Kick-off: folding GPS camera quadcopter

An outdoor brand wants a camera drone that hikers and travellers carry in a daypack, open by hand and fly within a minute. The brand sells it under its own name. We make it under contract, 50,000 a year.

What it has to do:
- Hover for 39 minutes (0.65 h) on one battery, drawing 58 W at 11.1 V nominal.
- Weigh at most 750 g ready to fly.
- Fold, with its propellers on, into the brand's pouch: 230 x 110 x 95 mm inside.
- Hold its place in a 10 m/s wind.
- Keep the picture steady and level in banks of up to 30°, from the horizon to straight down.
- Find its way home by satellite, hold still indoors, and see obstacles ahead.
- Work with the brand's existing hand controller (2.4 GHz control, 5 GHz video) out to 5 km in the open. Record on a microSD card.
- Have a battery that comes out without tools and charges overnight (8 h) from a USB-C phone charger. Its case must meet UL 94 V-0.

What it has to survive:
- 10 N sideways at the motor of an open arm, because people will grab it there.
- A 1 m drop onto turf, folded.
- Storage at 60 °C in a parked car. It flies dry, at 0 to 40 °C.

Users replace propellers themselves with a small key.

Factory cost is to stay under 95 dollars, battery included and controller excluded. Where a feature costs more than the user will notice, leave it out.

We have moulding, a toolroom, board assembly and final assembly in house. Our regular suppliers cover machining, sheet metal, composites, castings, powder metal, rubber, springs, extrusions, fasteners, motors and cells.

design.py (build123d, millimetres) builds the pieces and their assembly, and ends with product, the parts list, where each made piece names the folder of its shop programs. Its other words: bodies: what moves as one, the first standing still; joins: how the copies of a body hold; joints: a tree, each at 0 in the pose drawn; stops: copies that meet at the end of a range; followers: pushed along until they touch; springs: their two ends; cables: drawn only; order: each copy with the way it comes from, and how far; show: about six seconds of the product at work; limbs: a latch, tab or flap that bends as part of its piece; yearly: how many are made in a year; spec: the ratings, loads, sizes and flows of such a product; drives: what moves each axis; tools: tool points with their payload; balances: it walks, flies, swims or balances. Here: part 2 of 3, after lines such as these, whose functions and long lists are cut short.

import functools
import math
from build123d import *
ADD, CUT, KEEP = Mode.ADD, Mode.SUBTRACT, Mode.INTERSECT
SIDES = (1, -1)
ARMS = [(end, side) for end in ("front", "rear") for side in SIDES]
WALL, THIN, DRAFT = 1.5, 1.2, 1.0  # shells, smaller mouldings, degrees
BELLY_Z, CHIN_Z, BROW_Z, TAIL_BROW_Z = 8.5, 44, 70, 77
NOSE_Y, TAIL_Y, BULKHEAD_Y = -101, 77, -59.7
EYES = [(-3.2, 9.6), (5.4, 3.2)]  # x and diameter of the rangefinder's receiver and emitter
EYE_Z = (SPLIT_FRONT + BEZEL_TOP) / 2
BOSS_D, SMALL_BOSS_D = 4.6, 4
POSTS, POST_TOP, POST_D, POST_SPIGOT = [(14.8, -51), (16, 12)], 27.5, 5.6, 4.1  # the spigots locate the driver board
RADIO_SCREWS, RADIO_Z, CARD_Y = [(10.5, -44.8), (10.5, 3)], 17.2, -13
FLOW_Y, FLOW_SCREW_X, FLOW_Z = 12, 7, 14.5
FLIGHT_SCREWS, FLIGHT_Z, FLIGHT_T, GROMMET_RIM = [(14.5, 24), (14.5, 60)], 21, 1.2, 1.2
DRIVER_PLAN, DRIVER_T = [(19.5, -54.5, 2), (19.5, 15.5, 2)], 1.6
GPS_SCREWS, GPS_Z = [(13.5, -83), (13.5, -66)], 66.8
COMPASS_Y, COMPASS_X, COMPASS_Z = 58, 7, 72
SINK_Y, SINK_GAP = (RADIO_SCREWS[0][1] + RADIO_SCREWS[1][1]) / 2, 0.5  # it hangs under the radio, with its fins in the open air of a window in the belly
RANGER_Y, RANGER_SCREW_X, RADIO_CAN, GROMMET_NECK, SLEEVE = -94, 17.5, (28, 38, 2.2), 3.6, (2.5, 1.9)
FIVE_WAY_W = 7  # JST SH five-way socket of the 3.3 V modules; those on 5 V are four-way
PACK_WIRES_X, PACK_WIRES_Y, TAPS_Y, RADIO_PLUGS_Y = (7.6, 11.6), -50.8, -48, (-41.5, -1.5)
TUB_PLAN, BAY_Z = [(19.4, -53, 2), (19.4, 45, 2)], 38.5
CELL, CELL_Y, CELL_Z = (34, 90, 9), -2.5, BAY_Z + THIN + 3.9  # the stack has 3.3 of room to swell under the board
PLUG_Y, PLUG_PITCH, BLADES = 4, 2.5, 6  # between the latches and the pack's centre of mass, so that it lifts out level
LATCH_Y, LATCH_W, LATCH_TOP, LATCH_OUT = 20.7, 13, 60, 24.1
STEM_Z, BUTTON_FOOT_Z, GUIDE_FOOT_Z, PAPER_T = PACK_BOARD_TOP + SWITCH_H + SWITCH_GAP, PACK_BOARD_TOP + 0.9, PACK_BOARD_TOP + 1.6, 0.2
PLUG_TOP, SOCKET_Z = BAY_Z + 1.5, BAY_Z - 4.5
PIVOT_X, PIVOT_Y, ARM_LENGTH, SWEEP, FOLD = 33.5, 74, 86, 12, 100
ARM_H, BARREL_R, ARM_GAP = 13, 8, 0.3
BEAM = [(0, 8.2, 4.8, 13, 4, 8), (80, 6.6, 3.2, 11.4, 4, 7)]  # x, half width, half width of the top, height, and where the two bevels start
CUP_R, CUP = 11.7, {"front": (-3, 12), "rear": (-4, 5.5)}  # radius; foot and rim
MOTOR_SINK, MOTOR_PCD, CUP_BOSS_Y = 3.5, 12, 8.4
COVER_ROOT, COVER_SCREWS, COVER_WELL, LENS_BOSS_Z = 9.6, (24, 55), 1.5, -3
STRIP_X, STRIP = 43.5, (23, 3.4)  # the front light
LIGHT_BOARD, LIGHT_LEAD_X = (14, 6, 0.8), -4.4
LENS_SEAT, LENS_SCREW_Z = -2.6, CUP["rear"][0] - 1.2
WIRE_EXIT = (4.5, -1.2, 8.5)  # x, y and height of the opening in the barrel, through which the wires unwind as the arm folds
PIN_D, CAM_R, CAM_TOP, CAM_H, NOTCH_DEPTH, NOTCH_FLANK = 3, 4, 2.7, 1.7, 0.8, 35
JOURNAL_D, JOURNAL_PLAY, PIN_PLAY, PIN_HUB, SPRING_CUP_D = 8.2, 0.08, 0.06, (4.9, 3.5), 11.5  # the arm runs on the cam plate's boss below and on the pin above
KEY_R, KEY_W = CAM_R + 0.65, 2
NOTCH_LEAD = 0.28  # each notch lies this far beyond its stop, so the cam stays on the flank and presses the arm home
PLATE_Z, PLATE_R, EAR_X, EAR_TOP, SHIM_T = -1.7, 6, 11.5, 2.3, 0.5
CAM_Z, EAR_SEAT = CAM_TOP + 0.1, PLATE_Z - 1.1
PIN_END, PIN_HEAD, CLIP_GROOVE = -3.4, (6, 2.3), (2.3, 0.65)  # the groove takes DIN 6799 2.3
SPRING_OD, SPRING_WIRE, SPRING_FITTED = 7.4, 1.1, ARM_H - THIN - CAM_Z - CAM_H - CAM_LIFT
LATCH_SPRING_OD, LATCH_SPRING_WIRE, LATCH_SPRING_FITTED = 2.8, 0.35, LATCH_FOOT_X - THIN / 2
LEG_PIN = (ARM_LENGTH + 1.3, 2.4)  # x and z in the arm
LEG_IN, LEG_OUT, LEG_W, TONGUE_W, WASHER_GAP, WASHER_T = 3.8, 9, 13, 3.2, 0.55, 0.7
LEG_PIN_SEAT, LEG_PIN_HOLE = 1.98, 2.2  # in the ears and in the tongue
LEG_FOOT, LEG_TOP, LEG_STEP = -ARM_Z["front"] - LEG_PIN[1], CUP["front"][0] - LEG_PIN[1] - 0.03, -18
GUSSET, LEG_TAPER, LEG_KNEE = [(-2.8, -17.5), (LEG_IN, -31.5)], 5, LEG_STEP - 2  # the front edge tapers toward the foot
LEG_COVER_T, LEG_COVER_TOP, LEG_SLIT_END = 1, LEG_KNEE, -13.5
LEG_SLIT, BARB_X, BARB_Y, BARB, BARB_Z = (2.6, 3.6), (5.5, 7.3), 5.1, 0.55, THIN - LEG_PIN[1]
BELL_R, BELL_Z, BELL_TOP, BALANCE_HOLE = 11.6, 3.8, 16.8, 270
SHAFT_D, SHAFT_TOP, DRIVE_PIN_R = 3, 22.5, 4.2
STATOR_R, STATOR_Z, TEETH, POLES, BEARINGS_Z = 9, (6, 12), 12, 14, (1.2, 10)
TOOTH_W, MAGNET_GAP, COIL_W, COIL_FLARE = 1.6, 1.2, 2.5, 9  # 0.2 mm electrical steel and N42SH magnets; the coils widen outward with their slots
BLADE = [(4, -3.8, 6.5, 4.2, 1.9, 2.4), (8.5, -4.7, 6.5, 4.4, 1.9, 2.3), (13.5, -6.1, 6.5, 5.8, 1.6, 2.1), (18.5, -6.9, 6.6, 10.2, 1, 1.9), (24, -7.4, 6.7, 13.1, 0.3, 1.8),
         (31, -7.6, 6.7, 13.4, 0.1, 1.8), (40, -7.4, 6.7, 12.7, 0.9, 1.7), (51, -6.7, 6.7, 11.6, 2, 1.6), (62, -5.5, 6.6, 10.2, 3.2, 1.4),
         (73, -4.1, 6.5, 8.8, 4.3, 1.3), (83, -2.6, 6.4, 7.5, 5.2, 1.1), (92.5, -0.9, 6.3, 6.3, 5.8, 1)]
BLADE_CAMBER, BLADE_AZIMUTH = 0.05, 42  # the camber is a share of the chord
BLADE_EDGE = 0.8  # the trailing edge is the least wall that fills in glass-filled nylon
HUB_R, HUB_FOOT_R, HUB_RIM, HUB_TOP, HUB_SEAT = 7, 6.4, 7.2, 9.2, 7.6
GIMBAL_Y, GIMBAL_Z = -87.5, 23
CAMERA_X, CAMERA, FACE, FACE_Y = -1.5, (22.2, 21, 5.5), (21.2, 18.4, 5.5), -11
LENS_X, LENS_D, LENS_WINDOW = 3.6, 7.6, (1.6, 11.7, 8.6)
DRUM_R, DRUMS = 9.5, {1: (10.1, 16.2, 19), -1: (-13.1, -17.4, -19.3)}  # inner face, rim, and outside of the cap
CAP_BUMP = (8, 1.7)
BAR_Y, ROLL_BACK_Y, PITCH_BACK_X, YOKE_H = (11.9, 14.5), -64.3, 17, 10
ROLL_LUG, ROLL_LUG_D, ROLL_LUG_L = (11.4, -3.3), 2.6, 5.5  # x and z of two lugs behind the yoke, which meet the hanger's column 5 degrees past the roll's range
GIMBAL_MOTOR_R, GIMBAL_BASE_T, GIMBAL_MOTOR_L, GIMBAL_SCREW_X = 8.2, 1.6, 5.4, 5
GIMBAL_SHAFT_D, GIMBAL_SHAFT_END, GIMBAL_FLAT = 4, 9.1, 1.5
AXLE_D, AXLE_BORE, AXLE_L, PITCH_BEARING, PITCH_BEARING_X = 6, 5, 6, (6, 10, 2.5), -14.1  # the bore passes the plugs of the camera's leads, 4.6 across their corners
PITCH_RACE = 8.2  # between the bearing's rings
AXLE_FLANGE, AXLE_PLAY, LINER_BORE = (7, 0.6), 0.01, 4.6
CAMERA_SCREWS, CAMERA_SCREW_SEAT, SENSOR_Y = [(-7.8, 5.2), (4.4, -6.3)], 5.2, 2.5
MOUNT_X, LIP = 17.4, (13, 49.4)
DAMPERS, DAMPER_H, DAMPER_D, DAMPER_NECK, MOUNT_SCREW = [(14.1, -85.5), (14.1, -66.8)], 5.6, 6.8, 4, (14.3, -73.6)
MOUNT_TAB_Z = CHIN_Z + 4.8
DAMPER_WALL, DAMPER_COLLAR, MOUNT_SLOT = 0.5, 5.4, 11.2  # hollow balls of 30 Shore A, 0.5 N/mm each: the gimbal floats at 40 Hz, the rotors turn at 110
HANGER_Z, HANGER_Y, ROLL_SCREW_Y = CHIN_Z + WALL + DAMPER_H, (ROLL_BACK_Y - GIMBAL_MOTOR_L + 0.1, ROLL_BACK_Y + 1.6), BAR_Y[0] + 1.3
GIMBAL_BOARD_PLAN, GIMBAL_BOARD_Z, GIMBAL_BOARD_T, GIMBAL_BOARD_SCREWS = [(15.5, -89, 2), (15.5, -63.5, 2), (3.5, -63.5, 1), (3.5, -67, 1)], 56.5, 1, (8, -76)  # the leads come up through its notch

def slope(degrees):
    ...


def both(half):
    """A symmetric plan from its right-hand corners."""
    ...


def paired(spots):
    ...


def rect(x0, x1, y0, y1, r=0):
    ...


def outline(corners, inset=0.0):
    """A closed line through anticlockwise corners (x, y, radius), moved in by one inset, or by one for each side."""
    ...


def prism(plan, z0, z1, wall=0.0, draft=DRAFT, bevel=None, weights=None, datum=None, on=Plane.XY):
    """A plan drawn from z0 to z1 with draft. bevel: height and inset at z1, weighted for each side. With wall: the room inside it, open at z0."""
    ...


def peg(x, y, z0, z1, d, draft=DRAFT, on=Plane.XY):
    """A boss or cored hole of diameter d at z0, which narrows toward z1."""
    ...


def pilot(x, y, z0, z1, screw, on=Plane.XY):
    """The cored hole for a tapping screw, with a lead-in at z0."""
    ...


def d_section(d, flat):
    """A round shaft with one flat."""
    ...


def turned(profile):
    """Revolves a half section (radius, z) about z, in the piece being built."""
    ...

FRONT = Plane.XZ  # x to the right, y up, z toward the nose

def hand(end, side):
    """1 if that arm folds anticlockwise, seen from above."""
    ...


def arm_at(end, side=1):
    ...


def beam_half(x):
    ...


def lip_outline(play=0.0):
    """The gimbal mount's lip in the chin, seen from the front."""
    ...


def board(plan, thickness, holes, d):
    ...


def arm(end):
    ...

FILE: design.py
def front_notches():
    """Where the cover enters the cup, and the light's window."""
    foot, rim = CUP["front"]
    return [prism(rect(ARM_LENGTH - 12.3, ARM_LENGTH - 8, -5.45, 5.45), foot - 1, rim - MOTOR_SINK - THIN - 0.3, draft=0.6, datum=THIN),
            prism(rect(STRIP_X - STRIP[0] / 2, STRIP_X + STRIP[0] / 2, -10, -5), -1, STRIP[1], datum=STRIP[1])]


def wire_exit():
    x, y, height = WIRE_EXIT
    wall = beam_half(x) - THIN - 0.1
    return prism([(-10, y), (x + 1.5, y), (x + 1.5, wall), (x, wall, 0.9), (x, 10), (-10, 10)], -1, height, datum=0)


def wire_window(end):
    foot, rim = CUP[end]
    return prism(rect(ARM_LENGTH - 14.5, ARM_LENGTH - 7.5, -2.3, 2.3), foot - 1, rim - 1.6 if end == "front" else rim - THIN, draft=0.6, datum=rim)


def make_right_front_arm():
    return arm("front")


def make_left_front_arm():
    return mirror(arm("front"), Plane.XZ)


def make_left_rear_arm():
    return arm("rear")


def make_right_rear_arm():
    return mirror(arm("rear"), Plane.XZ)


def cover_strip(tip):
    """The strip that closes an arm's channel, with its screw wells, in the piece being built."""
    root, play = COVER_ROOT, THIN + 0.15
    add(prism([(root, play - beam_half(root), 1), (tip, play - beam_half(tip)), (tip, beam_half(tip) - play), (root, beam_half(root) - play, 1)], 0, THIN))
    add([peg(x, 0, THIN, COVER_WELL + THIN, 5.4) for x in COVER_SCREWS])
    add([hole for x in COVER_SCREWS for hole in (peg(x, 0, 0, COVER_WELL, 3.5), peg(x, 0, 0, 5, 1.9, 0))], mode=CUT)


def make_rear_cover():
    with BuildPart() as cover:
        cover_strip(ARM_LENGTH - CUP_R - 0.2)
    return cover.part


def make_front_cover():
    x, z = LEG_PIN
    gap = TONGUE_W / 2 + WASHER_GAP
    with BuildPart() as cover:
        cover_strip(ARM_LENGTH - 8)
        add(peg(ARM_LENGTH, 0, 0, THIN, 2 * (CUP_R - THIN - 0.2)))
        with BuildSketch():
            add([Face(outline(rect(x - 29.2, x + 7, -gap, gap))), Face(outline(rect(x - 9, x - 3.5, -3.8, 3.8, 1))), Face(outline(rect(x + BARB_X[0] - 1.4, x + 12, -BARB_Y, BARB_Y, 0.3)))])
            with Locations(*((ARM_LENGTH, side * CUP_BOSS_Y) for side in SIDES)):
                Circle(0.95)
        extrude(amount=THIN, mode=CUT)
        add(prism(rect(STRIP_X - 3, STRIP_X + 3, -THIN / 2, THIN / 2), THIN, THIN + LIGHT_BOARD[1] - 1, draft=0.6))  # backs the light board
        ear = [(x - 2.9, THIN - 0.2), (x + 2.9, THIN - 0.2), (x + 2.6, z + 2.6, 2.4), (x - 2.6, z + 2.6, 2.4)]
        add([prism(ear, side * gap, side * (gap + 3.4), draft=0, on=FRONT) for side in SIDES])
        add([prism(rect(x + 1.3, x + 2.5, side * (gap + 3), side * (CUP_BOSS_Y + 0.8)), THIN - 0.2, z + 1.5, draft=0.6) for side in SIDES])  # carry the leg's pull to the screws
        add([peg(x, z, -7, 7, LEG_PIN_SEAT, 0, FRONT), tongue_lead_in()], mode=CUT)
    return cover.part


def tongue_lead_in(margin=0.0):
    """Squeezes the washers as the leg's tongue goes in between the ears."""
    x, half = LEG_PIN[0], TONGUE_W / 2 + WASHER_GAP + 0.45 + margin
    return prism(rect(x - 3.2 - margin, x + 3.2 + margin, -half, half), -0.1, 0.9, draft=30, datum=0)


def leg_plan(top):
    """The leg from outboard, up to that height."""
    half, taper = LEG_W / 2, LEG_TAPER * (LEG_KNEE - top) / (LEG_KNEE - LEG_FOOT)
    head = [(half, top, 1.2), (-half, top, 1.2), (-half, LEG_KNEE)] if top > LEG_KNEE else [(half, top), (taper - half, top)]
    return [(LEG_TAPER - half, LEG_FOOT, 1.2), (half, LEG_FOOT, 1.2), *head]


def leg():
    plan, cheek, stem = leg_plan(LEG_TOP), -LEG_TOP, BARB_Y - 0.1
    tongue = [*GUSSET, (LEG_OUT - 1, GUSSET[1][1]), (LEG_OUT - 1, LEG_TOP - 0.2), (1.4, 2.8, 2.5), (GUSSET[0][0], 2.8, 2.7)]
    root, back, tip = LEG_SLIT[1] + 0.05, LEG_SLIT[1] - 0.35, BARB_Y + BARB
    prong = [(root, LEG_TOP - 0.8), (tip, LEG_TOP - 0.8), (tip, LEG_TOP + 0.3), (stem, BARB_Z - THIN - 0.3), (stem, BARB_Z - 0.08), (tip, BARB_Z + 0.45), (tip, BARB_Z + 0.8), (stem - 0.1, BARB_Z + 2.1),
             (back, BARB_Z + 2.1), (back, LEG_TOP + 1.2), (root, LEG_TOP + 0.3)]
    with BuildPart() as strut:
        add(prism(plan, LEG_OUT, LEG_IN, draft=0.6, on=Plane.YZ))
        add(prism(plan, LEG_IN, LEG_OUT, WALL, on=Plane.YZ), mode=CUT)  # holds the antenna
        add(Solid.extrude(Plane.YZ.offset(LEG_IN + LEG_COVER_T) * Face(outline(leg_plan(LEG_COVER_TOP), [1, 1, 0, 1])), (-2, 0, 0)), mode=CUT)
        add(prism([(0, LEG_STEP - 1.5), (cheek, LEG_STEP), (cheek, 0), (0, 0)], -LEG_W, LEG_W, draft=0, on=FRONT), mode=CUT)
        add([prism(rect(side * LEG_SLIT[0], side * LEG_SLIT[1], LEG_SLIT_END - 0.5, 0, 0.45), LEG_IN, LEG_OUT + 0.1, draft=0.6, datum=LEG_OUT, on=Plane.YZ) for side in SIDES], mode=CUT)
        barb = prism(prong, *BARB_X, draft=0, on=Plane.YZ)
        add([barb, barb.mirror(Plane.XZ)])
        add(prism(tongue, -3, 3, draft=0, on=FRONT) & prism(rect(-TONGUE_W / 2, TONGUE_W / 2, -40, 10), LEG_OUT, -5, draft=0.55, datum=0, on=Plane.YZ))
        add(peg(0, 0, -3, 3, LEG_PIN_HOLE, 0, FRONT), mode=CUT)
    return strut.part


def make_leg_cover():  # flat, so that it fits the other leg turned over
    with BuildPart() as cover:
        with BuildSketch():
            add(Face(outline(leg_plan(LEG_COVER_TOP), [1.08, 1.08, 0.08, 1.08])))
            add(Face(outline(rect(-TONGUE_W / 2 - 0.15, TONGUE_W / 2 + 0.15, GUSSET[1][1] - 0.1, 0))), mode=CUT)
        extrude(amount=LEG_COVER_T / 2, both=True)
    return cover.part


def make_right_leg():
    return leg()


def make_left_leg():
    return mirror(leg(), Plane.XZ)


def make_front_lens():
    length, height = STRIP
    with BuildPart() as lens:
        add(prism(rect(0.1 - length / 2, length / 2 - 0.1, 0, height - 0.05), 0, THIN + 0.05, draft=0, on=FRONT))
        add(prism(rect(-length / 2 - 1.5, length / 2 + 1.5, THIN + 0.1, height - 0.05), 0, -THIN, draft=0, on=FRONT))
    return lens.part


def make_rear_lens():
    foot = CUP["rear"][0]
    rim, skirt = CUP_R - 0.15, CUP_R - THIN - 0.15
    with BuildPart() as lens:
        turned([(0, foot - 2.7), (rim - 0.2, foot - 2.7, 1.6), (rim, foot), (skirt, foot), (skirt, LENS_BOSS_Z), (skirt - 1.1, LENS_BOSS_Z), (skirt - 1.2, foot - 1.3, 0.8), (0, foot - 1.3)])
        add([prism(rect(-2.2, 2.2, side * 8, side * 12), foot + 0.2, 0, draft=0) for side in SIDES], mode=CUT)
        add([peg(0, side * CUP_BOSS_Y, foot - 1.6, LENS_BOSS_Z, 4.1) for side in SIDES])
        add([prism(rect(side * 5.6, side * 6.8, -2.5, 2.5), foot - 1.6, LENS_SEAT) for side in SIDES])  # seats of the light board
        add([hole for side in SIDES for hole in (peg(0, side * CUP_BOSS_Y, foot - 3, LENS_SCREW_Z, 3.4), peg(0, side * CUP_BOSS_Y, foot - 3, 0, 1.9, 0))], mode=CUT)
    return lens.part


def notch(depth, start):
    """A V in the cam's face, down to that depth, from x = start to the rim."""
    half = lambda d: 0.2 + (NOTCH_DEPTH - d) / slope(NOTCH_FLANK)
    return prism([(-half(depth), CAM_TOP - depth), (half(depth), CAM_TOP - depth), (half(-0.1), CAM_Z), (-half(-0.1), CAM_Z)], start, CAM_R + 0.5, draft=0, on=Plane.YZ)


def make_cam_plate():
    with BuildPart() as plate:
        add([peg(0, 0, PLATE_Z, -ARM_GAP, 2 * PLATE_R), prism(rect(-EAR_X, 0, -2.5, 2.5), PLATE_Z, -ARM_GAP), peg(-EAR_X, 0, PLATE_Z, EAR_TOP, 5.2, 1.5)])
        add([peg(0, 0, -ARM_GAP, CAM_TOP - 0.3, JOURNAL_D - JOURNAL_PLAY, 0), peg(0, 0, CAM_TOP - 0.3, CAM_TOP, JOURNAL_D - JOURNAL_PLAY, 30)])
        add([Rot(0, 0, turn + side * FOLD / 2) * Pos(0, side * NOTCH_LEAD) * notch(NOTCH_DEPTH, 1) for side in SIDES for turn in (0, 180)], mode=CUT)
        add([peg(0, 0, CAM_TOP, CAM_TOP - NOTCH_DEPTH - 0.1, 4.6, 5), peg(0, 0, PLATE_Z, CAM_TOP, PIN_D + PIN_PLAY, 0), peg(-EAR_X, 0, PLATE_Z, EAR_TOP, 2, 0)], mode=CUT)
    return plate.part


def make_sliding_cam():
    with BuildPart() as cam:
        add(notch(NOTCH_DEPTH - 0.1, -CAM_R))
        add(peg(0, 0, 0, CAM_Z + 1, 2 * CAM_R - 0.4, 0), mode=KEEP)
        add(peg(0, 0, 0, CAM_Z + 1, 4.8, 0), mode=CUT)
        with BuildSketch(Plane.XY.offset(CAM_Z)):
            Circle(CAM_R)
            Rectangle(2 * KEY_R, KEY_W)
            Circle(PIN_D / 2 + 0.1, mode=CUT)
        extrude(amount=CAM_H)
    return cam.part


def make_hinge_pin():
    r, seat, groove = PIN_D / 2, ARM_H + SHIM_T, PLATE_Z - CLIP_GROOVE[1]
    with BuildPart() as pin:
        turned([(0, PIN_END), (r - 0.3, PIN_END), (r, PIN_END + 0.3), (r, groove), (CLIP_GROOVE[0] / 2, groove), (CLIP_GROOVE[0] / 2, PLATE_Z), (r, PLATE_Z), (r, seat), (PIN_HEAD[0] / 2, seat),
                (PIN_HEAD[0] / 2, seat + PIN_HEAD[1], 0.4), (0, seat + PIN_HEAD[1])])
    return pin.part


def ring(outer, inner, z0, z1):
    with BuildPart() as tube:
        with BuildSketch(Plane.XY.offset(z0)):
            Circle(outer / 2)
            Circle(inner / 2, mode=CUT)
        extrude(amount=z1 - z0)
    return tube.part


def make_hinge_spring():
    return ring(SPRING_OD, SPRING_OD - 2 * SPRING_WIRE, 0, SPRING_FITTED)


def make_latch_spring():
    return ring(LATCH_SPRING_OD, LATCH_SPRING_OD - 2 * LATCH_SPRING_WIRE, 0, LATCH_SPRING_FITTED)


# ---------------------------------------------------------------- propellers

def blade():
    """Lofted through cambered sections with the thickness of the NACA four-digit series: a round nose and a tapering tail."""
    rows, stations = [], [(k / 7) ** 2 for k in range(8)]
    for r, lead_y, lead_z, trail_y, trail_z, thickness in BLADE:
        chord, points = trail_y - lead_y, []
        for s, side in [(s, 1) for s in stations[:0:-1]] + [(s, -1) for s in stations]:
            half = 5 * (thickness - 0.3 * BLADE_EDGE) * (0.2969 * s ** 0.5 - 0.126 * s - 0.3516 * s ** 2 + 0.2843 * s ** 3 - 0.1036 * s ** 4) + s * BLADE_EDGE / 2
            points.append(Vector(r, lead_y + s * chord, lead_z + s * (trail_z - lead_z) + 4 * BLADE_CAMBER * chord * s * (1 - s) + side * half))
        rows.append(Wire([Edge.make_spline(points, parameters=list(range(len(points)))), Edge.make_line(points[-1], points[0])]))
    return Solid.make_loft(rows)


def under_root(reach):
    """All that lies under the chord of a blade's root, on that blade's side of the hub."""
    _, lead_y, lead_z, trail_y, trail_z, _ = BLADE[0]
    return prism([(-reach, -reach), (reach, -reach), (reach, trail_z), (trail_y, trail_z), (lead_y, lead_z), (-reach, lead_z)], 0, reach, draft=0, on=Plane.YZ)


def propeller():
    """One piece, turning clockwise seen from above."""
    tip, lead_y, _, trail_y, *_ = BLADE[-1]
    waist = peg(0, 0, -1, HUB_RIM, 2 * HUB_R + 2, 0) - peg(0, 0, HUB_RIM, -1, 2 * HUB_R - 0.1, math.degrees(math.atan2(HUB_R - HUB_FOOT_R, HUB_RIM)))
    wing = blade() & prism([(0, -20), (tip - 8, lead_y - 4.5), (tip - 0.3, lead_y + 0.3, 2), (tip - 0.3, trail_y + 0.3, 2), (tip - 12, 20), (0, 20)], -2, 12, draft=0)
    with BuildPart() as prop:
        turned([(0, 0), (HUB_R + 0.08, 0), (HUB_R, HUB_RIM), (3.6, HUB_TOP, 3), (0, HUB_TOP)])
        with PolarLocations(0, 2):
            add(waist & under_root(12), mode=CUT)
            add(wing)
        with PolarLocations(DRIVE_PIN_R, 6, 0):  # cores; two take the bell's drive pins
            add(peg(0, 0, 0, HUB_RIM - 0.6, 2.1), mode=CUT)
        add([peg(0, 0, 0, SHAFT_TOP - BELL_TOP + 0.2, SHAFT_D + 0.25), peg(0, 0, 0, 0.4, SHAFT_D + 0.8, 40), peg(0, 0, 0, HUB_TOP, 1.8, 0), peg(0, 0, HUB_TOP, HUB_SEAT, 3.3)], mode=CUT)
    return prop.part


def make_cw_propeller():
    return propeller()


def make_ccw_propeller():
    return mirror(propeller(), Plane.XZ)


# ---------------------------------------------------------------- gimbal

def make_gimbal_mount():
    rear = BULKHEAD_Y - 1.4
    with BuildPart() as mount:
        with BuildSketch(Plane.XY.offset(CHIN_Z)):
            add(Face(outline(both([(MOUNT_X - 0.6, NOSE_Y + 0.6), (MOUNT_X - 0.6, NOSE_Y + 2), (MOUNT_X, NOSE_Y + 2.6), (MOUNT_X, rear)]))))
            add(Face(outline(rect(-MOUNT_SLOT, MOUNT_SLOT, -79, rear + 5, 3))), mode=CUT)
            with Locations(*paired(DAMPERS)):
                Circle(DAMPER_NECK / 2, mode=CUT)
        extrude(amount=WALL)
        add([peg(x, y, CHIN_Z + WALL, MOUNT_TAB_Z, SMALL_BOSS_D + 0.1) for x, y in paired([MOUNT_SCREW])])  # screwed from above, through the hanger's notches
        add([pilot(x, y, MOUNT_TAB_Z, CHIN_Z + 1.1, 1.7) for x, y in paired([MOUNT_SCREW])], mode=CUT)
        add(Solid.extrude(FRONT.offset(-NOSE_Y - 3) * Face(lip_outline()), (0, -5, 0)) & prism(rect(-20, 20, NOSE_Y, NOSE_Y + 1.4), CHIN_Z, CHIN_Z + 7))
    return mount.part


def make_damper():
    neck, r, collar, bore = DAMPER_NECK / 2, DAMPER_D / 2, DAMPER_COLLAR / 2, DAMPER_NECK / 2 - DAMPER_WALL
    waist, middle, tip = DAMPER_WALL, DAMPER_H / 2, -WALL - 1.2
    with BuildPart() as damper:
        with BuildSketch(Plane.XZ):
            with BuildLine():
                Polyline((bore, waist + 0.2), (bore, tip), (neck, tip), (collar, -WALL - 0.4), (collar, -WALL), (neck, -WALL), (neck, 0), (collar, 0), (collar, waist), (neck + 0.2, waist))
                mirror(about=Plane.XZ.offset(-middle))
                ThreePointArc((neck + 0.2, waist), (r, middle), (neck + 0.2, DAMPER_H - waist))
                ThreePointArc((bore, waist + 0.2), (r - DAMPER_WALL, middle), (bore, DAMPER_H - waist - 0.2))
            make_face()
        revolve(axis=Axis.Z)
    return damper.part


def make_hanger():
    top, tab = HANGER_Z + WALL, MOUNT_SCREW[1]
    column = [(-9.45, GIMBAL_Z - 9.45, 9.3), (9.45, GIMBAL_Z - 9.45, 9.3), (9.85, top), (-9.85, top)]
    with BuildPart() as hanger:
        with BuildSketch(Plane.XY.offset(HANGER_Z)):
            add(Face(outline(both([(17.2, -89, 3), (17.2, tab - 3.2, 1), (11.3, tab - 3.2, 1), (11.3, tab + 3, 1), (17.2, tab + 3, 1), (17.2, HANGER_Y[1] - 0.8, 2.5)]))))
            add(Face(outline(rect(-4.5, 4.5, -81, -72, 2))), mode=CUT)
            with Locations(*paired(DAMPERS)):
                Circle(DAMPER_NECK / 2, mode=CUT)
        extrude(amount=WALL)
        add(prism(column, 55, 75, draft=0, on=FRONT) & prism(rect(-12, 12, *HANGER_Y), top, 10, draft=0.55, datum=HANGER_Z + 0.5))
        add([peg(x, y, top, GIMBAL_BOARD_Z, SMALL_BOSS_D) for x, y in paired([GIMBAL_BOARD_SCREWS])])
        add([pilot(x, y, GIMBAL_BOARD_Z, HANGER_Z - 1, 1.7) for x, y in paired([GIMBAL_BOARD_SCREWS])], mode=CUT)
        add([column_hollow(), *roll_seat()], mode=CUT)
    return hanger.part


def column_hollow():
    """Cored from above, down to the roll motor's seat; the motor's lead and plug come up through it."""
    hollow = prism(rect(-8.5, 8.5, HANGER_Y[0] + THIN, HANGER_Y[1] - THIN, 0.8), HANGER_Z + WALL, GIMBAL_Z + 6, draft=0.6)
    over_seat = peg(0, GIMBAL_Z, 55, 75, 2 * (GIMBAL_MOTOR_R + THIN) + 0.3, 0, FRONT) - slab(-3.6, 3.6, -80, -50, GIMBAL_Z, HANGER_Z)
    return hollow - over_seat - peg(0, GIMBAL_Z, 55, 75, 2 * GIMBAL_MOTOR_R, 0, FRONT)


def roll_seat():
    back = -ROLL_BACK_Y
    return [peg(0, GIMBAL_Z, back + 7, back, 2 * GIMBAL_MOTOR_R + 0.35, on=FRONT), *(peg(side * GIMBAL_SCREW_X, GIMBAL_Z, back + 1, back - 2, 1.8, 0, FRONT) for side in SIDES)]

def make_yoke():
    left, right = DRUMS[-1][0], DRUMS[1][0]
    shaft_y, mouth = ROLL_BACK_Y - GIMBAL_Y - GIMBAL_SHAFT_END, PITCH_BEARING_X - PITCH_BEARING[2]
    with BuildPart() as yoke:
        add(prism(rect(left - 3, right + 3, -YOKE_H / 2, YOKE_H / 2, 1.5), 0, -BAR_Y[1], draft=0.6, on=FRONT))
        add([peg(0, 0, inner - side * 0.3, rim, 2 * DRUM_R, 0, Plane.YZ) for side, (inner, rim, _) in DRUMS.items()])
        add(yoke_gap(), mode=CUT)
        # seats of the pitch motor, the bearing and the roll motor's shaft
        add([peg(0, 0, z0, z1, d, draft, Plane.YZ) for z0, z1, d, draft in ((DRUMS[1][1], right + 1.25, 15.8, 1), (DRUMS[1][1], PITCH_BACK_X - GIMBAL_BASE_T, 2 * GIMBAL_MOTOR_R + 0.1, 0), (right + 2, right - 1, 5, 0),
                                                                              (DRUMS[-1][1], left - 1.25, 2 * (DRUM_R - THIN), 1))], mode=CUT)
        add(peg(0, 0, left - 1, mouth, PITCH_BEARING[1] + 2.6, on=Plane.YZ))
        add([peg(0, 0, z0, z1, d, draft, Plane.YZ) for z0, z1, d, draft in ((DRUMS[-1][1], PITCH_BEARING_X, PITCH_BEARING[1] + 0.03, 0), (left - 2, left + 1, PITCH_RACE + 0.4, 0), (mouth, mouth + 0.3, PITCH_BEARING[1] + 0.6, 45))], mode=CUT)
        add(cable_notch(), mode=CUT)
        add(peg(0, 0, -BAR_Y[1] + 0.5, -(shaft_y + 3.4), 7.4, on=FRONT))
        add([peg(x, z, -BAR_Y[1], -BAR_Y[1] - ROLL_LUG_L, ROLL_LUG_D, on=FRONT) for x, z in paired([ROLL_LUG])])
        add([Solid.extrude(FRONT.offset(-shaft_y) * d_section(GIMBAL_SHAFT_D + 0.06, GIMBAL_FLAT + 0.03), (0, 5, 0)), peg(0, 0, -BAR_Y[0] + 1, -ROLL_SCREW_Y, 3.5, on=FRONT), peg(0, 0, -BAR_Y[0], -shaft_y - 1, 1.8, 0, FRONT)], mode=CUT)
    return yoke.part


def cable_notch():
    return prism(rect(7, 10.4, -1.2, 1.2), DRUMS[-1][1] - 1, DRUMS[-1][1] + 1.3, draft=0, on=Plane.YZ)


def yoke_gap(grow=0.0):
    return prism(rect(DRUMS[-1][0], DRUMS[1][0], -30, 30), 30, -BAR_Y[0], -grow, 0.55, datum=0, on=FRONT)


def make_motor_cap():
    height, seat = DRUMS[1][2] - DRUMS[1][1], PITCH_BACK_X - DRUMS[1][1]
    with BuildPart() as cap:
        turned([(GIMBAL_MOTOR_R + 0.1, 0), (DRUM_R, 0), (DRUM_R - 0.05, height - 1), (DRUM_R - 1, height, 0.6), (0, height), (0, height - 1.1), (GIMBAL_MOTOR_R - 1, height - 1.1), (GIMBAL_MOTOR_R - 0.6, seat), (GIMBAL_MOTOR_R + 0.08, seat)])
        add(prism(rect(6.5, 11, -1.2, 1.2), -1, height - 1.1, draft=0), mode=CUT)  # the motor's lead
    return cap.part


def make_bearing_cap():
    height, bump = DRUMS[-1][1] - DRUMS[-1][2], CAP_BUMP[0] / 2
    spigot, top = DRUM_R - THIN - 0.08, height + CAP_BUMP[1]
    with BuildPart() as cap:
        turned([(spigot - 1, -0.8), (spigot - 0.2, -0.8), (spigot, -0.5), (spigot, 0), (DRUM_R, 0), (DRUM_R - 0.05, height - 1.2), (DRUM_R - 1, height, 0.6), (bump, height), (bump - 0.1, top, 0.5), (0, top), (0, top - 1),
                (bump - 1.1, top - 1), (bump - 1, height - 1), (spigot - 1.05, height - 1)])
        add(prism(rect(-11, -6.5, -1.3, 1.3), -1, 0, draft=0), mode=CUT)  # the camera's cable
    return cap.part


def camera_skin(way, wall=0.0):
    """The front (1) or back (-1) of the camera."""
    width, height, radius = CAMERA
    plan = rect(CAMERA_X - width / 2, CAMERA_X + width / 2, -height / 2, height / 2, radius)
    if way > 0:
        return prism(plan, 0, -FACE_Y - THIN, wall, bevel=(5.8, 0.9), weights=[1, 0.3, 1, 0.3], on=FRONT)
    return prism(plan, 0, -8.4, wall, bevel=(4.6, 2.9), weights=[1, 0.3, 1, 0.3], on=FRONT)


def camera_hubs(way):
    """Half of the hubs that grip the pitch motor's shaft and the axle, in the piece being built."""
    right, left = CAMERA_X + CAMERA[0] / 2, CAMERA_X - CAMERA[0] / 2
    hubs = ((PITCH_BACK_X - GIMBAL_SHAFT_END, right, GIMBAL_SHAFT_D / 2 + 1.4), (left, PITCH_BEARING_X - PITCH_BEARING[2] + AXLE_L, AXLE_D / 2 + 1.4))
    add([prism(rect(x0, x1, -half, half), way * 9, 0, draft=0.55, datum=0, on=FRONT) & camera_skin(way, THIN / 2) for x0, x1, half in hubs])
    add(camera_bores(), mode=CUT)


def camera_bores():
    right, left = CAMERA_X + CAMERA[0] / 2, CAMERA_X - CAMERA[0] / 2
    return [Solid.extrude(Plane.YZ.offset(right - 3) * d_section(GIMBAL_SHAFT_D + 0.06, GIMBAL_FLAT + 0.03), (5, 0, 0)), peg(0, 0, left - 1, left + 4, AXLE_D + 0.06, 0, Plane.YZ)]


def make_camera_front():
    with BuildPart() as front:
        add(camera_skin(1))
        add(camera_skin(1, THIN), mode=CUT)
        camera_hubs(1)
        add([peg(x, z, -FACE_Y - 1.8, -SENSOR_Y, 3.5, on=FRONT) for x, z in CAMERA_SCREWS])
        add([pilot(x, z, -SENSOR_Y, 4, 1.4, FRONT) for x, z in CAMERA_SCREWS], mode=CUT)
        add(peg(LENS_X, 0, 7, 12, LENS_D + 0.2, 0, FRONT), mode=CUT)
    return front.part


def camera_vents():
    return [prism(rect(CAMERA_X + x - 0.5, CAMERA_X + x + 0.5, 8.6, 12), -9, -2.4, draft=0.55, datum=-2.4, on=FRONT) for x in (-6.8, -4.3, 4.3, 6.8)]


def make_camera_back():
    with BuildPart() as back:
        add(camera_skin(-1))
        add(camera_skin(-1, THIN), mode=CUT)
        camera_hubs(-1)
        add([peg(x, z, -9, -SENSOR_Y - 1, 5, on=FRONT) & camera_skin(-1, THIN / 2) for x, z in CAMERA_SCREWS])
        add([hole for x, z in CAMERA_SCREWS for hole in (peg(x, z, -9, -CAMERA_SCREW_SEAT, 3, on=FRONT), peg(x, z, -9, 0, 1.6, 0, FRONT))] + camera_vents(), mode=CUT)
    return back.part


def make_camera_face():
    (width, height, radius), (x, *window) = FACE, LENS_WINDOW
    with BuildPart() as face:
        add(prism(rect(CAMERA_X - width / 2, CAMERA_X + width / 2, -height / 2, height / 2, radius), 0, THIN, bevel=(0.4, 0.4)))
        with BuildSketch():
            with Locations((x, 0)):
                SlotOverall(*window)
        extrude(amount=THIN, mode=CUT)
    return face.part


def make_pitch_axle():
    r, bore, flange = (AXLE_D - AXLE_PLAY) / 2, AXLE_BORE / 2, AXLE_FLANGE[0] / 2
    with BuildPart() as axle:
        turned([(bore, -AXLE_FLANGE[1]), (flange, -AXLE_FLANGE[1]), (flange, 0), (r, 0), (r, AXLE_L - 0.3), (r - 0.3, AXLE_L), (bore, AXLE_L)])
    return axle.part


# ---------------------------------------------------------------- bought units

def stator_core(radius, bore, teeth, width, z0, z1):
    with BuildPart() as core:
        with BuildSketch(Plane.XY.offset(z0)):
            Circle(radius)
            Circle(radius - 0.6, mode=CUT)
            with PolarLocations(radius, teeth, 180 / teeth):
                Rectangle(2, 1, mode=CUT)
            with PolarLocations(radius / 2, teeth):
                Rectangle(radius - 0.6, width)
            Circle(bore / 2 + 1)
            Circle(bore / 2, mode=CUT)
        extrude(amount=z1 - z0)
    return core.part


def make_motor_base():
    with BuildPart() as base:
        turned([(3.2, 0), (9.6, 0), (10, 0.4), (10, 3), (3.6, 3), (3.6, BEARINGS_Z[1] + 2.5), (3, BEARINGS_Z[1] + 2.5), (3, BEARINGS_Z[1]), (2.5, BEARINGS_Z[1]), (2.5, BEARINGS_Z[0] + 2.5), (3, BEARINGS_Z[0] + 2.5), (3, 0.4)])
        with BuildSketch():
            with PolarLocations(MOTOR_PCD / 2, 4, 45):
                Circle(1)
            with Locations((-8.5, 0)):
                Rectangle(6, 4.6)
        extrude(amount=3, mode=CUT)
    return base.part


def make_motor_stator():
    return stator_core(STATOR_R, 7.2, TEETH, TOOTH_W, *STATOR_Z)


def make_motor_winding():
    low, high = STATOR_Z
    with BuildPart() as winding:
        with PolarLocations(0, TEETH):
            add(prism(rect(-COIL_W / 2, COIL_W / 2, low - 1.2, high + 1.2, 1), 5, STATOR_R - 0.9, draft=-COIL_FLARE, on=Plane.YZ)
                - prism(rect(-TOOTH_W / 2, TOOTH_W / 2, low, high), 4, STATOR_R, draft=0, on=Plane.YZ))
        add(ring(12.4, 10.4, low - 1.6, low - 0.8))
    return winding.part


def make_motor_bearing():  # MR63ZZ, 3 x 6 x 2.5
    return ring(6, SHAFT_D + 0.04, 0, 2.5)


def make_motor_bell():
    deck = BELL_TOP - 1.5
    with BuildPart() as bell:
        turned([(SHAFT_D / 2, BEARINGS_Z[1] + 2.6), (2.1, BEARINGS_Z[1] + 2.6), (3, deck), (BELL_R - 1, deck), (BELL_R - 1, BELL_Z), (BELL_R, BELL_Z), (BELL_R, BELL_TOP - 1.2, 0.6), (BELL_R - 0.7, BELL_TOP - 0.8),
                (BELL_R - 0.9, BELL_TOP, 0.5), (SHAFT_D / 2, BELL_TOP)])
        with BuildSketch(Plane.XY.offset(deck)):  # cooling windows between the spokes
            Circle(7.6)
            Circle(4.6, mode=CUT)
            with PolarLocations(0, 2):
                Rectangle(16, 3.6, mode=CUT)
            Rectangle(2.4, 16, mode=CUT)
        extrude(amount=2, mode=CUT)
        add([peg(side * DRIVE_PIN_R, 0, BELL_TOP, BELL_TOP + 1.6, 1.95) for side in SIDES])
        add(Rot(0, 0, BALANCE_HOLE) * peg(0, BELL_TOP - 3.4, BELL_R + 1, BELL_R - 0.7, 1.4, 0, Plane.YZ), mode=CUT)
    return bell.part


def make_motor_magnets():
    with BuildPart() as magnets:
        with BuildSketch(Plane.XY.offset(STATOR_Z[0] - 0.5)):
            Circle(BELL_R - 1)
            Circle(STATOR_R + 0.3, mode=CUT)
            with PolarLocations(STATOR_R + 0.5, POLES):
                Rectangle(1.6, MAGNET_GAP, mode=CUT)
        extrude(amount=STATOR_Z[1] - STATOR_Z[0] + 1)
    return magnets.part


def make_motor_shaft():  # with its clip
    r = SHAFT_D / 2
    with BuildPart() as shaft:
        turned([(0, 0.2), (r, 0.2), (r, 0.7), (2.3, 0.7), (2.3, 1.1), (r, 1.1), (r, SHAFT_TOP - 0.3), (r - 0.3, SHAFT_TOP), (0.8, SHAFT_TOP), (0.8, SHAFT_TOP - 5.5), (0, SHAFT_TOP - 5.5)])
    return shaft.part


def make_gimbal_stator():  # base, bearing tube and wound core
    with BuildPart() as stator:
        turned([(0, 0), (GIMBAL_MOTOR_R - 0.3, 0), (GIMBAL_MOTOR_R, 0.3), (GIMBAL_MOTOR_R, GIMBAL_BASE_T), (2.6, GIMBAL_BASE_T), (2.6, 4.6), (1.03, 4.6), (1.03, 0.6), (0, 0.6)])
        add(stator_core(5.9, 5, 9, 1.1, 2.3, 4.3))
        add([peg(side * GIMBAL_SCREW_X, 0, 0, GIMBAL_BASE_T, 1.6, 0) for side in SIDES], mode=CUT)
    return stator.part


def make_gimbal_rotor():
    with BuildPart() as rotor:
        turned([(0, 0.7), (1, 0.7), (1, 4.7), (6.2, 4.7), (6.2, 1.9), (7.5, 1.9), (7.5, GIMBAL_MOTOR_L), (0, GIMBAL_MOTOR_L)])
        add(Solid.extrude(Pos(0, 0, GIMBAL_MOTOR_L) * d_section(GIMBAL_SHAFT_D, GIMBAL_FLAT), (0, 0, GIMBAL_SHAFT_END - GIMBAL_MOTOR_L)))
        add(peg(0, 0, GIMBAL_SHAFT_END, GIMBAL_MOTOR_L, 1.6, 0), mode=CUT)
    return rotor.part


def module(plan, thickness, holes, d, *parts):
    """A bought circuit module: its board, and the parts that stand on it."""
    with BuildPart() as unit:
        add(board(plan, thickness, holes, d))
        add(list(parts))
    return unit.part


def slab(x0, x1, y0, y1, z0, z1, r=0):
    return prism(rect(x0, x1, y0, y1, r), z0, z1, draft=0)


def make_camera_module():  # sensor board with inertial sensor, lens holder and plug
    return module(rect(-9.8, 7.6, -8.2, 7.6, 3), 1, CAMERA_SCREWS, 1.6, slab(LENS_X - 4, LENS_X + 4, -4, 4, 1, 4, 1), slab(-6, -3, -2.2, 2.2, 1, 2.4), slab(-5, -2, -7, -4, 1, 1.9))


def make_camera_lens():
    length = SENSOR_Y - FACE_Y - 3.6
    with BuildPart() as lens:
        turned([(0, 0), (LENS_D / 2, 0), (LENS_D / 2, length - 0.5), (2.6, length - 0.5), (2, length - 0.1, 2), (0, length - 0.1)])
    return lens.part


def make_rangefinder():
    (big_x, big), (small_x, small) = EYES
    unit = module(rect(-20, 20, -4.9, 4.9, 1), 1, [(side * RANGER_SCREW_X, 0) for side in SIDES], 1.9, slab(-11, 11, -4.8, 4.8, 1, 5), peg(big_x, 0, 5, 7.4, big - 0.3, 0), peg(small_x, 0, 5, 7.4, small - 0.2, 0), slab(8, 13, -1.5, 1.5, 0, -2.5))
    return unit


def make_rangefinder_lens():
    with BuildPart() as lens:
        Sphere(5.6)
        add(peg(0, 0, 3.9, 6, 8.2, 0), mode=KEEP)
    return lens.part


def make_gps_module():
    return module(rect(-17, 17, -86.5, -62.5, 2), FLIGHT_T, paired(GPS_SCREWS), GROMMET_NECK, slab(-8, 8, -83, -72, 0, -2), slab(-3.5, 3.5, -67.5, -63, 0, -2.9))


def make_gps_patch():
    with BuildPart() as patch:
        add([slab(-9, 9, -9, 9, 0, 4, 1.5), peg(1.5, 0, 4, 4.5, 2, 30)])
    return patch.part


def make_compass():
    return module(rect(-10, 10, -5, 5, 1), 1, [(side * COMPASS_X, 0) for side in SIDES], 1.9, slab(-1.5, 1.5, -1.5, 1.5, 1, 2), slab(-FIVE_WAY_W / 2, FIVE_WAY_W / 2, -2, 2, 0, -3))


def make_flow_camera():
    return module(rect(-9.5, 9.5, -5, 5, 1), 1, [(side * FLOW_SCREW_X, 0) for side in SIDES], 1.9, slab(-4, 4, -4, 4, 0, -3.5), peg(0, 0, -3.5, BELLY_Z - FLOW_Z + 0.2, 7, 0), slab(-FIVE_WAY_W / 2, FIVE_WAY_W / 2, -2, 2, 1, 4))


def make_radio_module():  # shield can, microSD socket and plugs
    width, length, height = RADIO_CAN
    front, rear = RADIO_SCREWS[0][1] - 2.2, RADIO_SCREWS[1][1] + 2.2
    plan = [(-16, front, 3), (16, front, 3), (16, rear, 1), (-16, rear, 1), (-16, CARD_Y + 7), (-21.4, CARD_Y + 7), (-21.4, CARD_Y - 7), (-16, CARD_Y - 7)]
    return module(plan, 1, paired(RADIO_SCREWS), 1.9, slab(-width / 2, width / 2, SINK_Y - length / 2, SINK_Y + length / 2, 0, -height), slab(-21.4, -8.5, CARD_Y - 6.5, CARD_Y + 6.5, 1, 2.7),
                  *(slab(-4, 4, y - 2, y + 2, 1, 3) for y in RADIO_PLUGS_Y))


def make_grommet():  # as it sits, squeezed by a sixth to the length of its sleeve
    neck, top = GROMMET_NECK / 2, FLIGHT_T + GROMMET_RIM
    with BuildPart() as grommet:
        turned([(SLEEVE[0] / 2, -GROMMET_RIM), (2.7, -GROMMET_RIM, 0.4), (2.7, 0), (neck, 0), (neck, FLIGHT_T), (2.7, FLIGHT_T), (2.7, top, 0.4), (SLEEVE[0] / 2, top)])
    return grommet.part


def make_cell():  # pouch cell 903490
    width, length, thickness = CELL
    with BuildPart() as cell:
        Box(width, length, thickness, align=(Align.CENTER, Align.CENTER, Align.MIN))
        fillet(cell.edges().filter_by(Axis.Y), 1.5)
    return cell.part


def make_pad(width, length, thickness):
    with BuildPart() as pad:
        with BuildSketch():
            RectangleRounded(width, length, 1)
        extrude(amount=thickness)
    return pad.part


def blade_contacts(z0, z1):
    return [slab(x - 0.3, x + 0.3, -1.6, 1.6, z0, z1) for x in (PLUG_PITCH * (k - (BLADES - 1) / 2) for k in range(BLADES))]


def make_battery_plug():
    with BuildPart() as plug:
        add([slab(-9, 9, -2.5, 2.5, POST_TOP + DRIVER_T, SOCKET_Z - 0.2), *blade_contacts(SOCKET_Z - 0.2, PLUG_TOP)])
    return plug.part


def make_battery_socket():
    with BuildPart() as socket:
        add([slab(-9.5, 9.5, -3.2, 3.2, SOCKET_Z, BAY_Z + THIN, 0.6), slab(-10.5, 10.5, -4.2, 4.2, BAY_Z + THIN, CELL_Z)])
        add(blade_contacts(SOCKET_Z, PLUG_TOP + 0.5), mode=CUT)
    return socket.part


def pan_screw(d, length, head_d, head_h, tapping=False):
    point, tip = (0.8 * d, 0.1 * d) if tapping else (0.12 * d, 0.38 * d)
    with BuildPart() as screw:
        turned([(0, -length), (tip, -length), (d / 2, point - length), (d / 2, 0), (head_d / 2, 0), (head_d / 2, 0.55 * head_h), (0.33 * head_d, head_h), (0, head_h)])
        with BuildSketch(Plane.XY.offset(head_h)):
            Rectangle(0.55 * head_d, 0.14 * head_d)
            Rectangle(0.14 * head_d, 0.55 * head_d)
        extrude(amount=-0.6 * head_h, mode=CUT)
    return screw.part


def tapping_screw(d, length):
    return pan_screw(d, length, 1.9 * d, 0.83 * d, True)


def machine_screw(d, length):  # ISO 7045
    return pan_screw(d, length, 2 * d, 0.8 * d)


def make_propeller_screw():  # ISO 4762 M1.6 x 6
    with BuildPart() as screw:
        turned([(0, -6), (0.6, -6), (0.8, -5.8), (0.8, 0), (1.5, 0), (1.5, 1.6, 0.3), (0, 1.6)])
        with BuildSketch(Plane.XY.offset(1.6)):
            RegularPolygon(0.75, 6, major_radius=False)
        extrude(amount=-0.8, mode=CUT)
    return screw.part


def make_e_clip():  # DIN 6799 2.3
    with BuildPart() as clip:
        with BuildSketch():
            Circle(3)
            Circle(CLIP_GROOVE[0] / 2, mode=CUT)
            Polygon((0, -0.97), (3.2, -1.1), (3.2, 1.1), (0, 0.97), align=None, mode=CUT)
        extrude(amount=0.6)
    return clip.part


def make_leg_pin():  # ISO 8752 2 x 12, as it sits
    with BuildPart() as pin:
        turned([(0.6, 0), (0.85, 0), (1, 0.4), (1, 11.6), (0.85, 12), (0.6, 12)])
        add(slab(0, 1.2, -0.1, 0.1, 0, 12), mode=CUT)
    return pin.part


# ---------------------------------------------------------------- places

UNDER = Rot(180, 0, 0)  # a screw that goes in from below
FROM_FRONT, FROM_BEHIND = Rot(90, 0, 0), Rot(-90, 0, 0)
CAMERA_AT = Pos(0, GIMBAL_Y, GIMBAL_Z)
ROLL_MOTOR_AT = Pos(0, ROLL_BACK_Y, GIMBAL_Z) * FROM_FRONT
PITCH_MOTOR_AT = CAMERA_AT * Location(Plane((PITCH_BACK_X, 0, 0), x_dir=(0, -1, 0), z_dir=(-1, 0, 0)))
RANGER_AT = Pos(0, RANGER_Y + 1, EYE_Z) * FROM_FRONT
SENSOR_AT = CAMERA_AT * Pos(0, SENSOR_Y + 1, 0) * FROM_FRONT
CELLS_Z = [CELL_Z + PAPER_T + k * CELL[2] for k in range(4)]  # under each cell, and over the last


def motor_at(end, side):
    return arm_at(end, side) * Pos(ARM_LENGTH, 0, CUP[end][1] - MOTOR_SINK)


def rotor_at(end, side):
    return Pos(motor_at(end, side).position) * Rot(0, 0, 90 + hand(end, side) * (90 + BLADE_AZIMUTH))


def leg_at(side):
    return arm_at("front", side) * Pos(LEG_PIN[0], 0, LEG_PIN[1])


def latch_at(side):
    return Pos(0, LATCH_Y, 0) * Rot(0, 0, 90 - side * 90)


def strip_at(side):
    taper = math.degrees(math.atan2(BEAM[0][1] - BEAM[1][1], BEAM[1][0]))
    return arm_at("front", side) * Pos(STRIP_X, -side * (beam_half(STRIP_X) - THIN - 0.1), 0) * Rot(0, 0, 90 + side * (taper - 90))


def light_at(end, side):
    if end == "front":
        return arm_at(end, side) * Pos(STRIP_X, -side * THIN / 2, THIN + LIGHT_BOARD[1] / 2) * Rot(0, 0, 90 - side * 90) * FROM_FRONT
    return arm_at(end, side) * Pos(ARM_LENGTH, 0, LENS_SEAT + LIGHT_BOARD[2]) * UNDER


def along_x(x, way):
    """On the pitch axis, with z pointing along x."""
    return CAMERA_AT * Location(Plane((x, 0, 0), x_dir=(0, way, 0), z_dir=(way, 0, 0)))


def spot(place, x=0.0, y=0.0, z=0.0):
    return [round(v, 3) for v in (place * Pos(x, y, z)).position]


def heading(place, x, y, z):
    return [round(v, 5) for v in (place * Pos(x, y, z)).position - place.position]


# ---------------------------------------------------------------- product

UP, DOWN, AHEAD, ASTERN = [0, 0, 1], [0, 0, -1], [0, -1, 0], [0, 1, 0]
GREY, DARK, SMOKED, BLACK = "#505154 plastic", "#3a3b3e plastic", "#28282a plastic", "#161618 plastic"
MOTOR = "brushless outrunner motor 1806 1400 rpm/V 11.1 V 60 W"
GIMBAL_MOTOR = "brushless gimbal motor 1202 5 V 1.5 W with Hall angle sensors"
CAMERA_MODULE, RANGEFINDER, GPS = "camera module 4K f/2.15 with inertial sensor 5 V 1 W", "laser rangefinder module 5 V 0.3 W", "GPS module with 18 mm patch antenna 5 V 0.2 W"
PITCH_BEARING_NAME = "ball bearing MR106 6 x 10 x 2.5"
ARM_NAMES = [f"{'right' if side > 0 else 'left'} {end}" for end, side in ARMS]
MOTOR_FIXED, MOTOR_MOVING = ("Motor base", "Motor stator", "Motor winding"), ("Motor bell", "Motor magnets", "Motor shaft")


def made(name, material, finish, **more):
    return name, {"folder": name.lower().replace(" ", "_"), "material": material, "finish": finish, **more}


def bought(name, what, finish=None, grams=None, **more):
    return name, {"bought": what, **({"finish": finish} if finish else {}), **({"grams": grams} if grams else {}), **more}


def tapped(d, pitch, spots, z0, z1):
    return [{"male": False, "d": d, "pitch": pitch, "from": [x, y, z0], "to": [x, y, z1]} for x, y in spots]


def nth(name, k, each=1):
    """The copies of a piece that belong to the k-th of several like groups."""
    return [f"{name}-{n}" for n in range((k - 1) * each + 1, k * each + 1)]


def every(name, count):
    return nth(name, 1, count)


def of(names, k=1):
    return [f"{name}-{k}" for name in names]


def put(copies, way=None, travel=20, **more):
    return {"put": [copies] if isinstance(copies, str) else copies, **({"from": way, "travel": travel} if way else {}), **more}


MOTOR_HOLES = [(MOTOR_PCD / 2 * math.cos(math.radians(a)), MOTOR_PCD / 2 * math.sin(math.radians(a))) for a in range(45, 360, 90)]
pieces = dict([
    made("Upper shell", "PC-ABS", GREY), made("Lower shell", "PC-ABS", GREY), made("Bezel", "ABS", GREY), made("Nose window", "PC", SMOKED), made("Heat sink", "aluminium 6063-T6", "black paint"),
    *(made(f"{name} board", "FR4", "green") for name in ("Driver", "Flight", "Gimbal", "Pack", "Light")),
    made("Pack top", "PC-ABS V0", GREY), made("Pack tub", "PC-ABS V0", GREY), made("Latch", "PC-ABS V0", GREY), made("Latch spring", "stainless steel 304", "stainless steel"),
    made("Button", "PC-ABS V0", GREY), made("Light guide", "PC", "white plastic"),  # the guide is of a clear V-0 grade
    *(made(f"{name.capitalize()} arm", "PA6-GF30", GREY) for name in ARM_NAMES), made("Front cover", "PA6-GF30", GREY), made("Rear cover", "PA6-GF30", GREY), made("Right leg", "PC-ABS", GREY), made("Left leg", "PC-ABS", GREY),
    made("Leg cover", "PC-ABS", GREY),
    made("Front lens", "PC", "white plastic"), made("Rear lens", "PC", "white plastic"),
    made("Cam plate", "zinc", "zinc", threads=tapped(2, 0.4, [(-EAR_X, 0)], PLATE_Z, EAR_TOP)), made("Sliding cam", "stainless steel 316", "stainless steel"),
    made("Hinge pin", "cold-heading steel C10C", "zinc steel"), made("Hinge spring", "spring steel", "blackened steel"),
    made("CW propeller", "PA6-GF30", GREY), made("CCW propeller", "PA6-GF30", GREY),
    made("Gimbal mount", "PC", GREY), made("Damper", "silicone", "black rubber"), made("Hanger", "PC-ABS", DARK), made("Yoke", "PA6-GF30", GREY), made("Motor cap", "ABS", GREY), made("Bearing cap", "ABS", GREY),
    made("Camera front", "ABS", GREY), made("Camera back", "ABS", GREY), made("Camera face", "acrylic", SMOKED), made("Pitch axle", "brass C360", "brass"),
    bought("Motor base", MOTOR, "aluminium", 2.8, threads=tapped(2, 0.4, MOTOR_HOLES, 0, 3)), bought("Motor stator", MOTOR, "steel", 5.5), bought("Motor winding", MOTOR, "copper", 3.6),
    bought("Motor bearing", MOTOR, "steel", 0.3), bought("Motor bell", MOTOR, "#a9abaf paint", 6.5), bought("Motor magnets", MOTOR, "nickel", 3.8),
    bought("Motor shaft", MOTOR, "steel", 1.2, threads=tapped(1.6, 0.35, [(0, 0)], SHAFT_TOP, SHAFT_TOP - 5.5)),
    bought("Gimbal stator", GIMBAL_MOTOR, "blackened steel", 3.2, threads=tapped(1.6, 0.35, paired([(GIMBAL_SCREW_X, 0)]), 0, GIMBAL_BASE_T)),
    bought("Gimbal rotor", GIMBAL_MOTOR, "steel", 2.4, threads=tapped(1.6, 0.35, [(0, 0)], GIMBAL_SHAFT_END, GIMBAL_MOTOR_L)),
    bought("Pitch bearing outer", PITCH_BEARING_NAME, "steel", 0.35), bought("Pitch bearing inner", PITCH_BEARING_NAME, "steel", 0.2),
    bought("Camera module", CAMERA_MODULE, BLACK, 2.5), bought("Camera lens", CAMERA_MODULE, "#4a4a6a plastic", 2),
    bought("Rangefinder", RANGEFINDER, BLACK, 4.5), bought("Rangefinder lens", RANGEFINDER, "#6e7074 plastic", 0.2),
    bought("GPS module", GPS, "#1c5a30 plastic", 4), bought("GPS patch", GPS, "#d8b48c plastic", 6),
    bought("Compass", "compass module QMC5883L 3.3 V", "#1c5a30 plastic", 0.8), bought("Flow camera", "optical flow camera module 3.3 V 0.1 W", BLACK, 1.8),
    bought("Radio module", "2.4 GHz control and 5 GHz video radio module with microSD socket 5 V 3 W", "#1c5a30 plastic", 13), bought("Antenna", "printed strip antenna 2.4 and 5 GHz", BLACK, 0.4),
    bought("Cell", "lithium polymer pouch cell 903490 3.7 V 3500 mAh", "aluminium", 66), bought("Cell pad", "self-adhesive foam pad 28 x 22 x 7", "black rubber", 0.3, material="foam"),
    bought("Bay pad", "self-adhesive foam pad 28 x 10 x 0.8", "black rubber", 0.06, material="foam"),
    bought("Battery plug", "blade connector plug 6-way 2.5 mm 20 A", "gold", 1.6), bought("Battery socket", "blade connector socket 6-way 2.5 mm 20 A", BLACK, 2.2),
    bought("Grommet", "silicone board grommet 3.6 x 1.2", "black rubber", 0.1, material="silicone"), bought("Sleeve", "brass spacer sleeve 2.5 x 1.9 x 3.6", "brass", 0.06), bought("Foot pad", "FOOT 8x2"),
    bought("Shell screw", "TAPPING 2x14"), bought("Board screw", "TAPPING 1.7x8"), bought("Module screw", "TAPPING 1.7x5"), bought("Cover screw", "TAPPING 1.7x6"), bought("Cup screw", "TAPPING 1.7x6"),
    bought("Pack screw", "TAPPING 1.4x4"), bought("Camera screw", "TAPPING 1.4x8"), bought("Motor screw", "ISO7045 M2x4"), bought("Hinge screw", "ISO7045 M2x5"), bought("Gimbal screw", "ISO7045 M1.6x3"),
    bought("Propeller screw", "ISO4762 M1.6x6", "stainless steel"), bought("Shim", "NYLON M3"), bought("Clip", "DIN6799 2.3"), bought("Leg pin", "slotted spring pin ISO 8752 2 x 12", "blackened steel", 0.2),
    bought("Leg washer", "self-adhesive rubber friction washer 2 x 5 x 0.7", "black rubber", 0.02, material="rubber"), bought("Axle liner", "slit PVC sleeving 5 x 4.6", BLACK, 0.03, material="PVC"),
    bought("Cell paper", "self-adhesive insulating paper 34 x 90 x 0.2", "#2f5d46 plastic", 0.7, material="card"),
])
MODULE_SCREWS = dict(zip(("radio", "flow", "compass", "rangefinder", "gimbal board", "mount"), (every("Module screw", 4), *(nth("Module screw", k, 2) for k in range(3, 8)))))

bodies = {"frame": ["Lower shell-1"]}
joins = [["Bezel-1", "Lower shell-1", "glue"], ["Nose window-1", "Bezel-1", "glue"], ["Heat sink-1", "Radio module-1", "glue"], ["Battery plug-1", "Driver board-1", "solder"], ["Bay pad-1", "Upper shell-1", "glue"],
         *([pad, "Lower shell-1", "glue"] for pad in every("Foot pad", 2))]
joints, stops, followers, springs, drives, limbs, arm_steps = [], [], [], [], [], [], []
PROPELLERS = ["CW propeller-1", "CCW propeller-1", "CCW propeller-2", "CW propeller-2"]
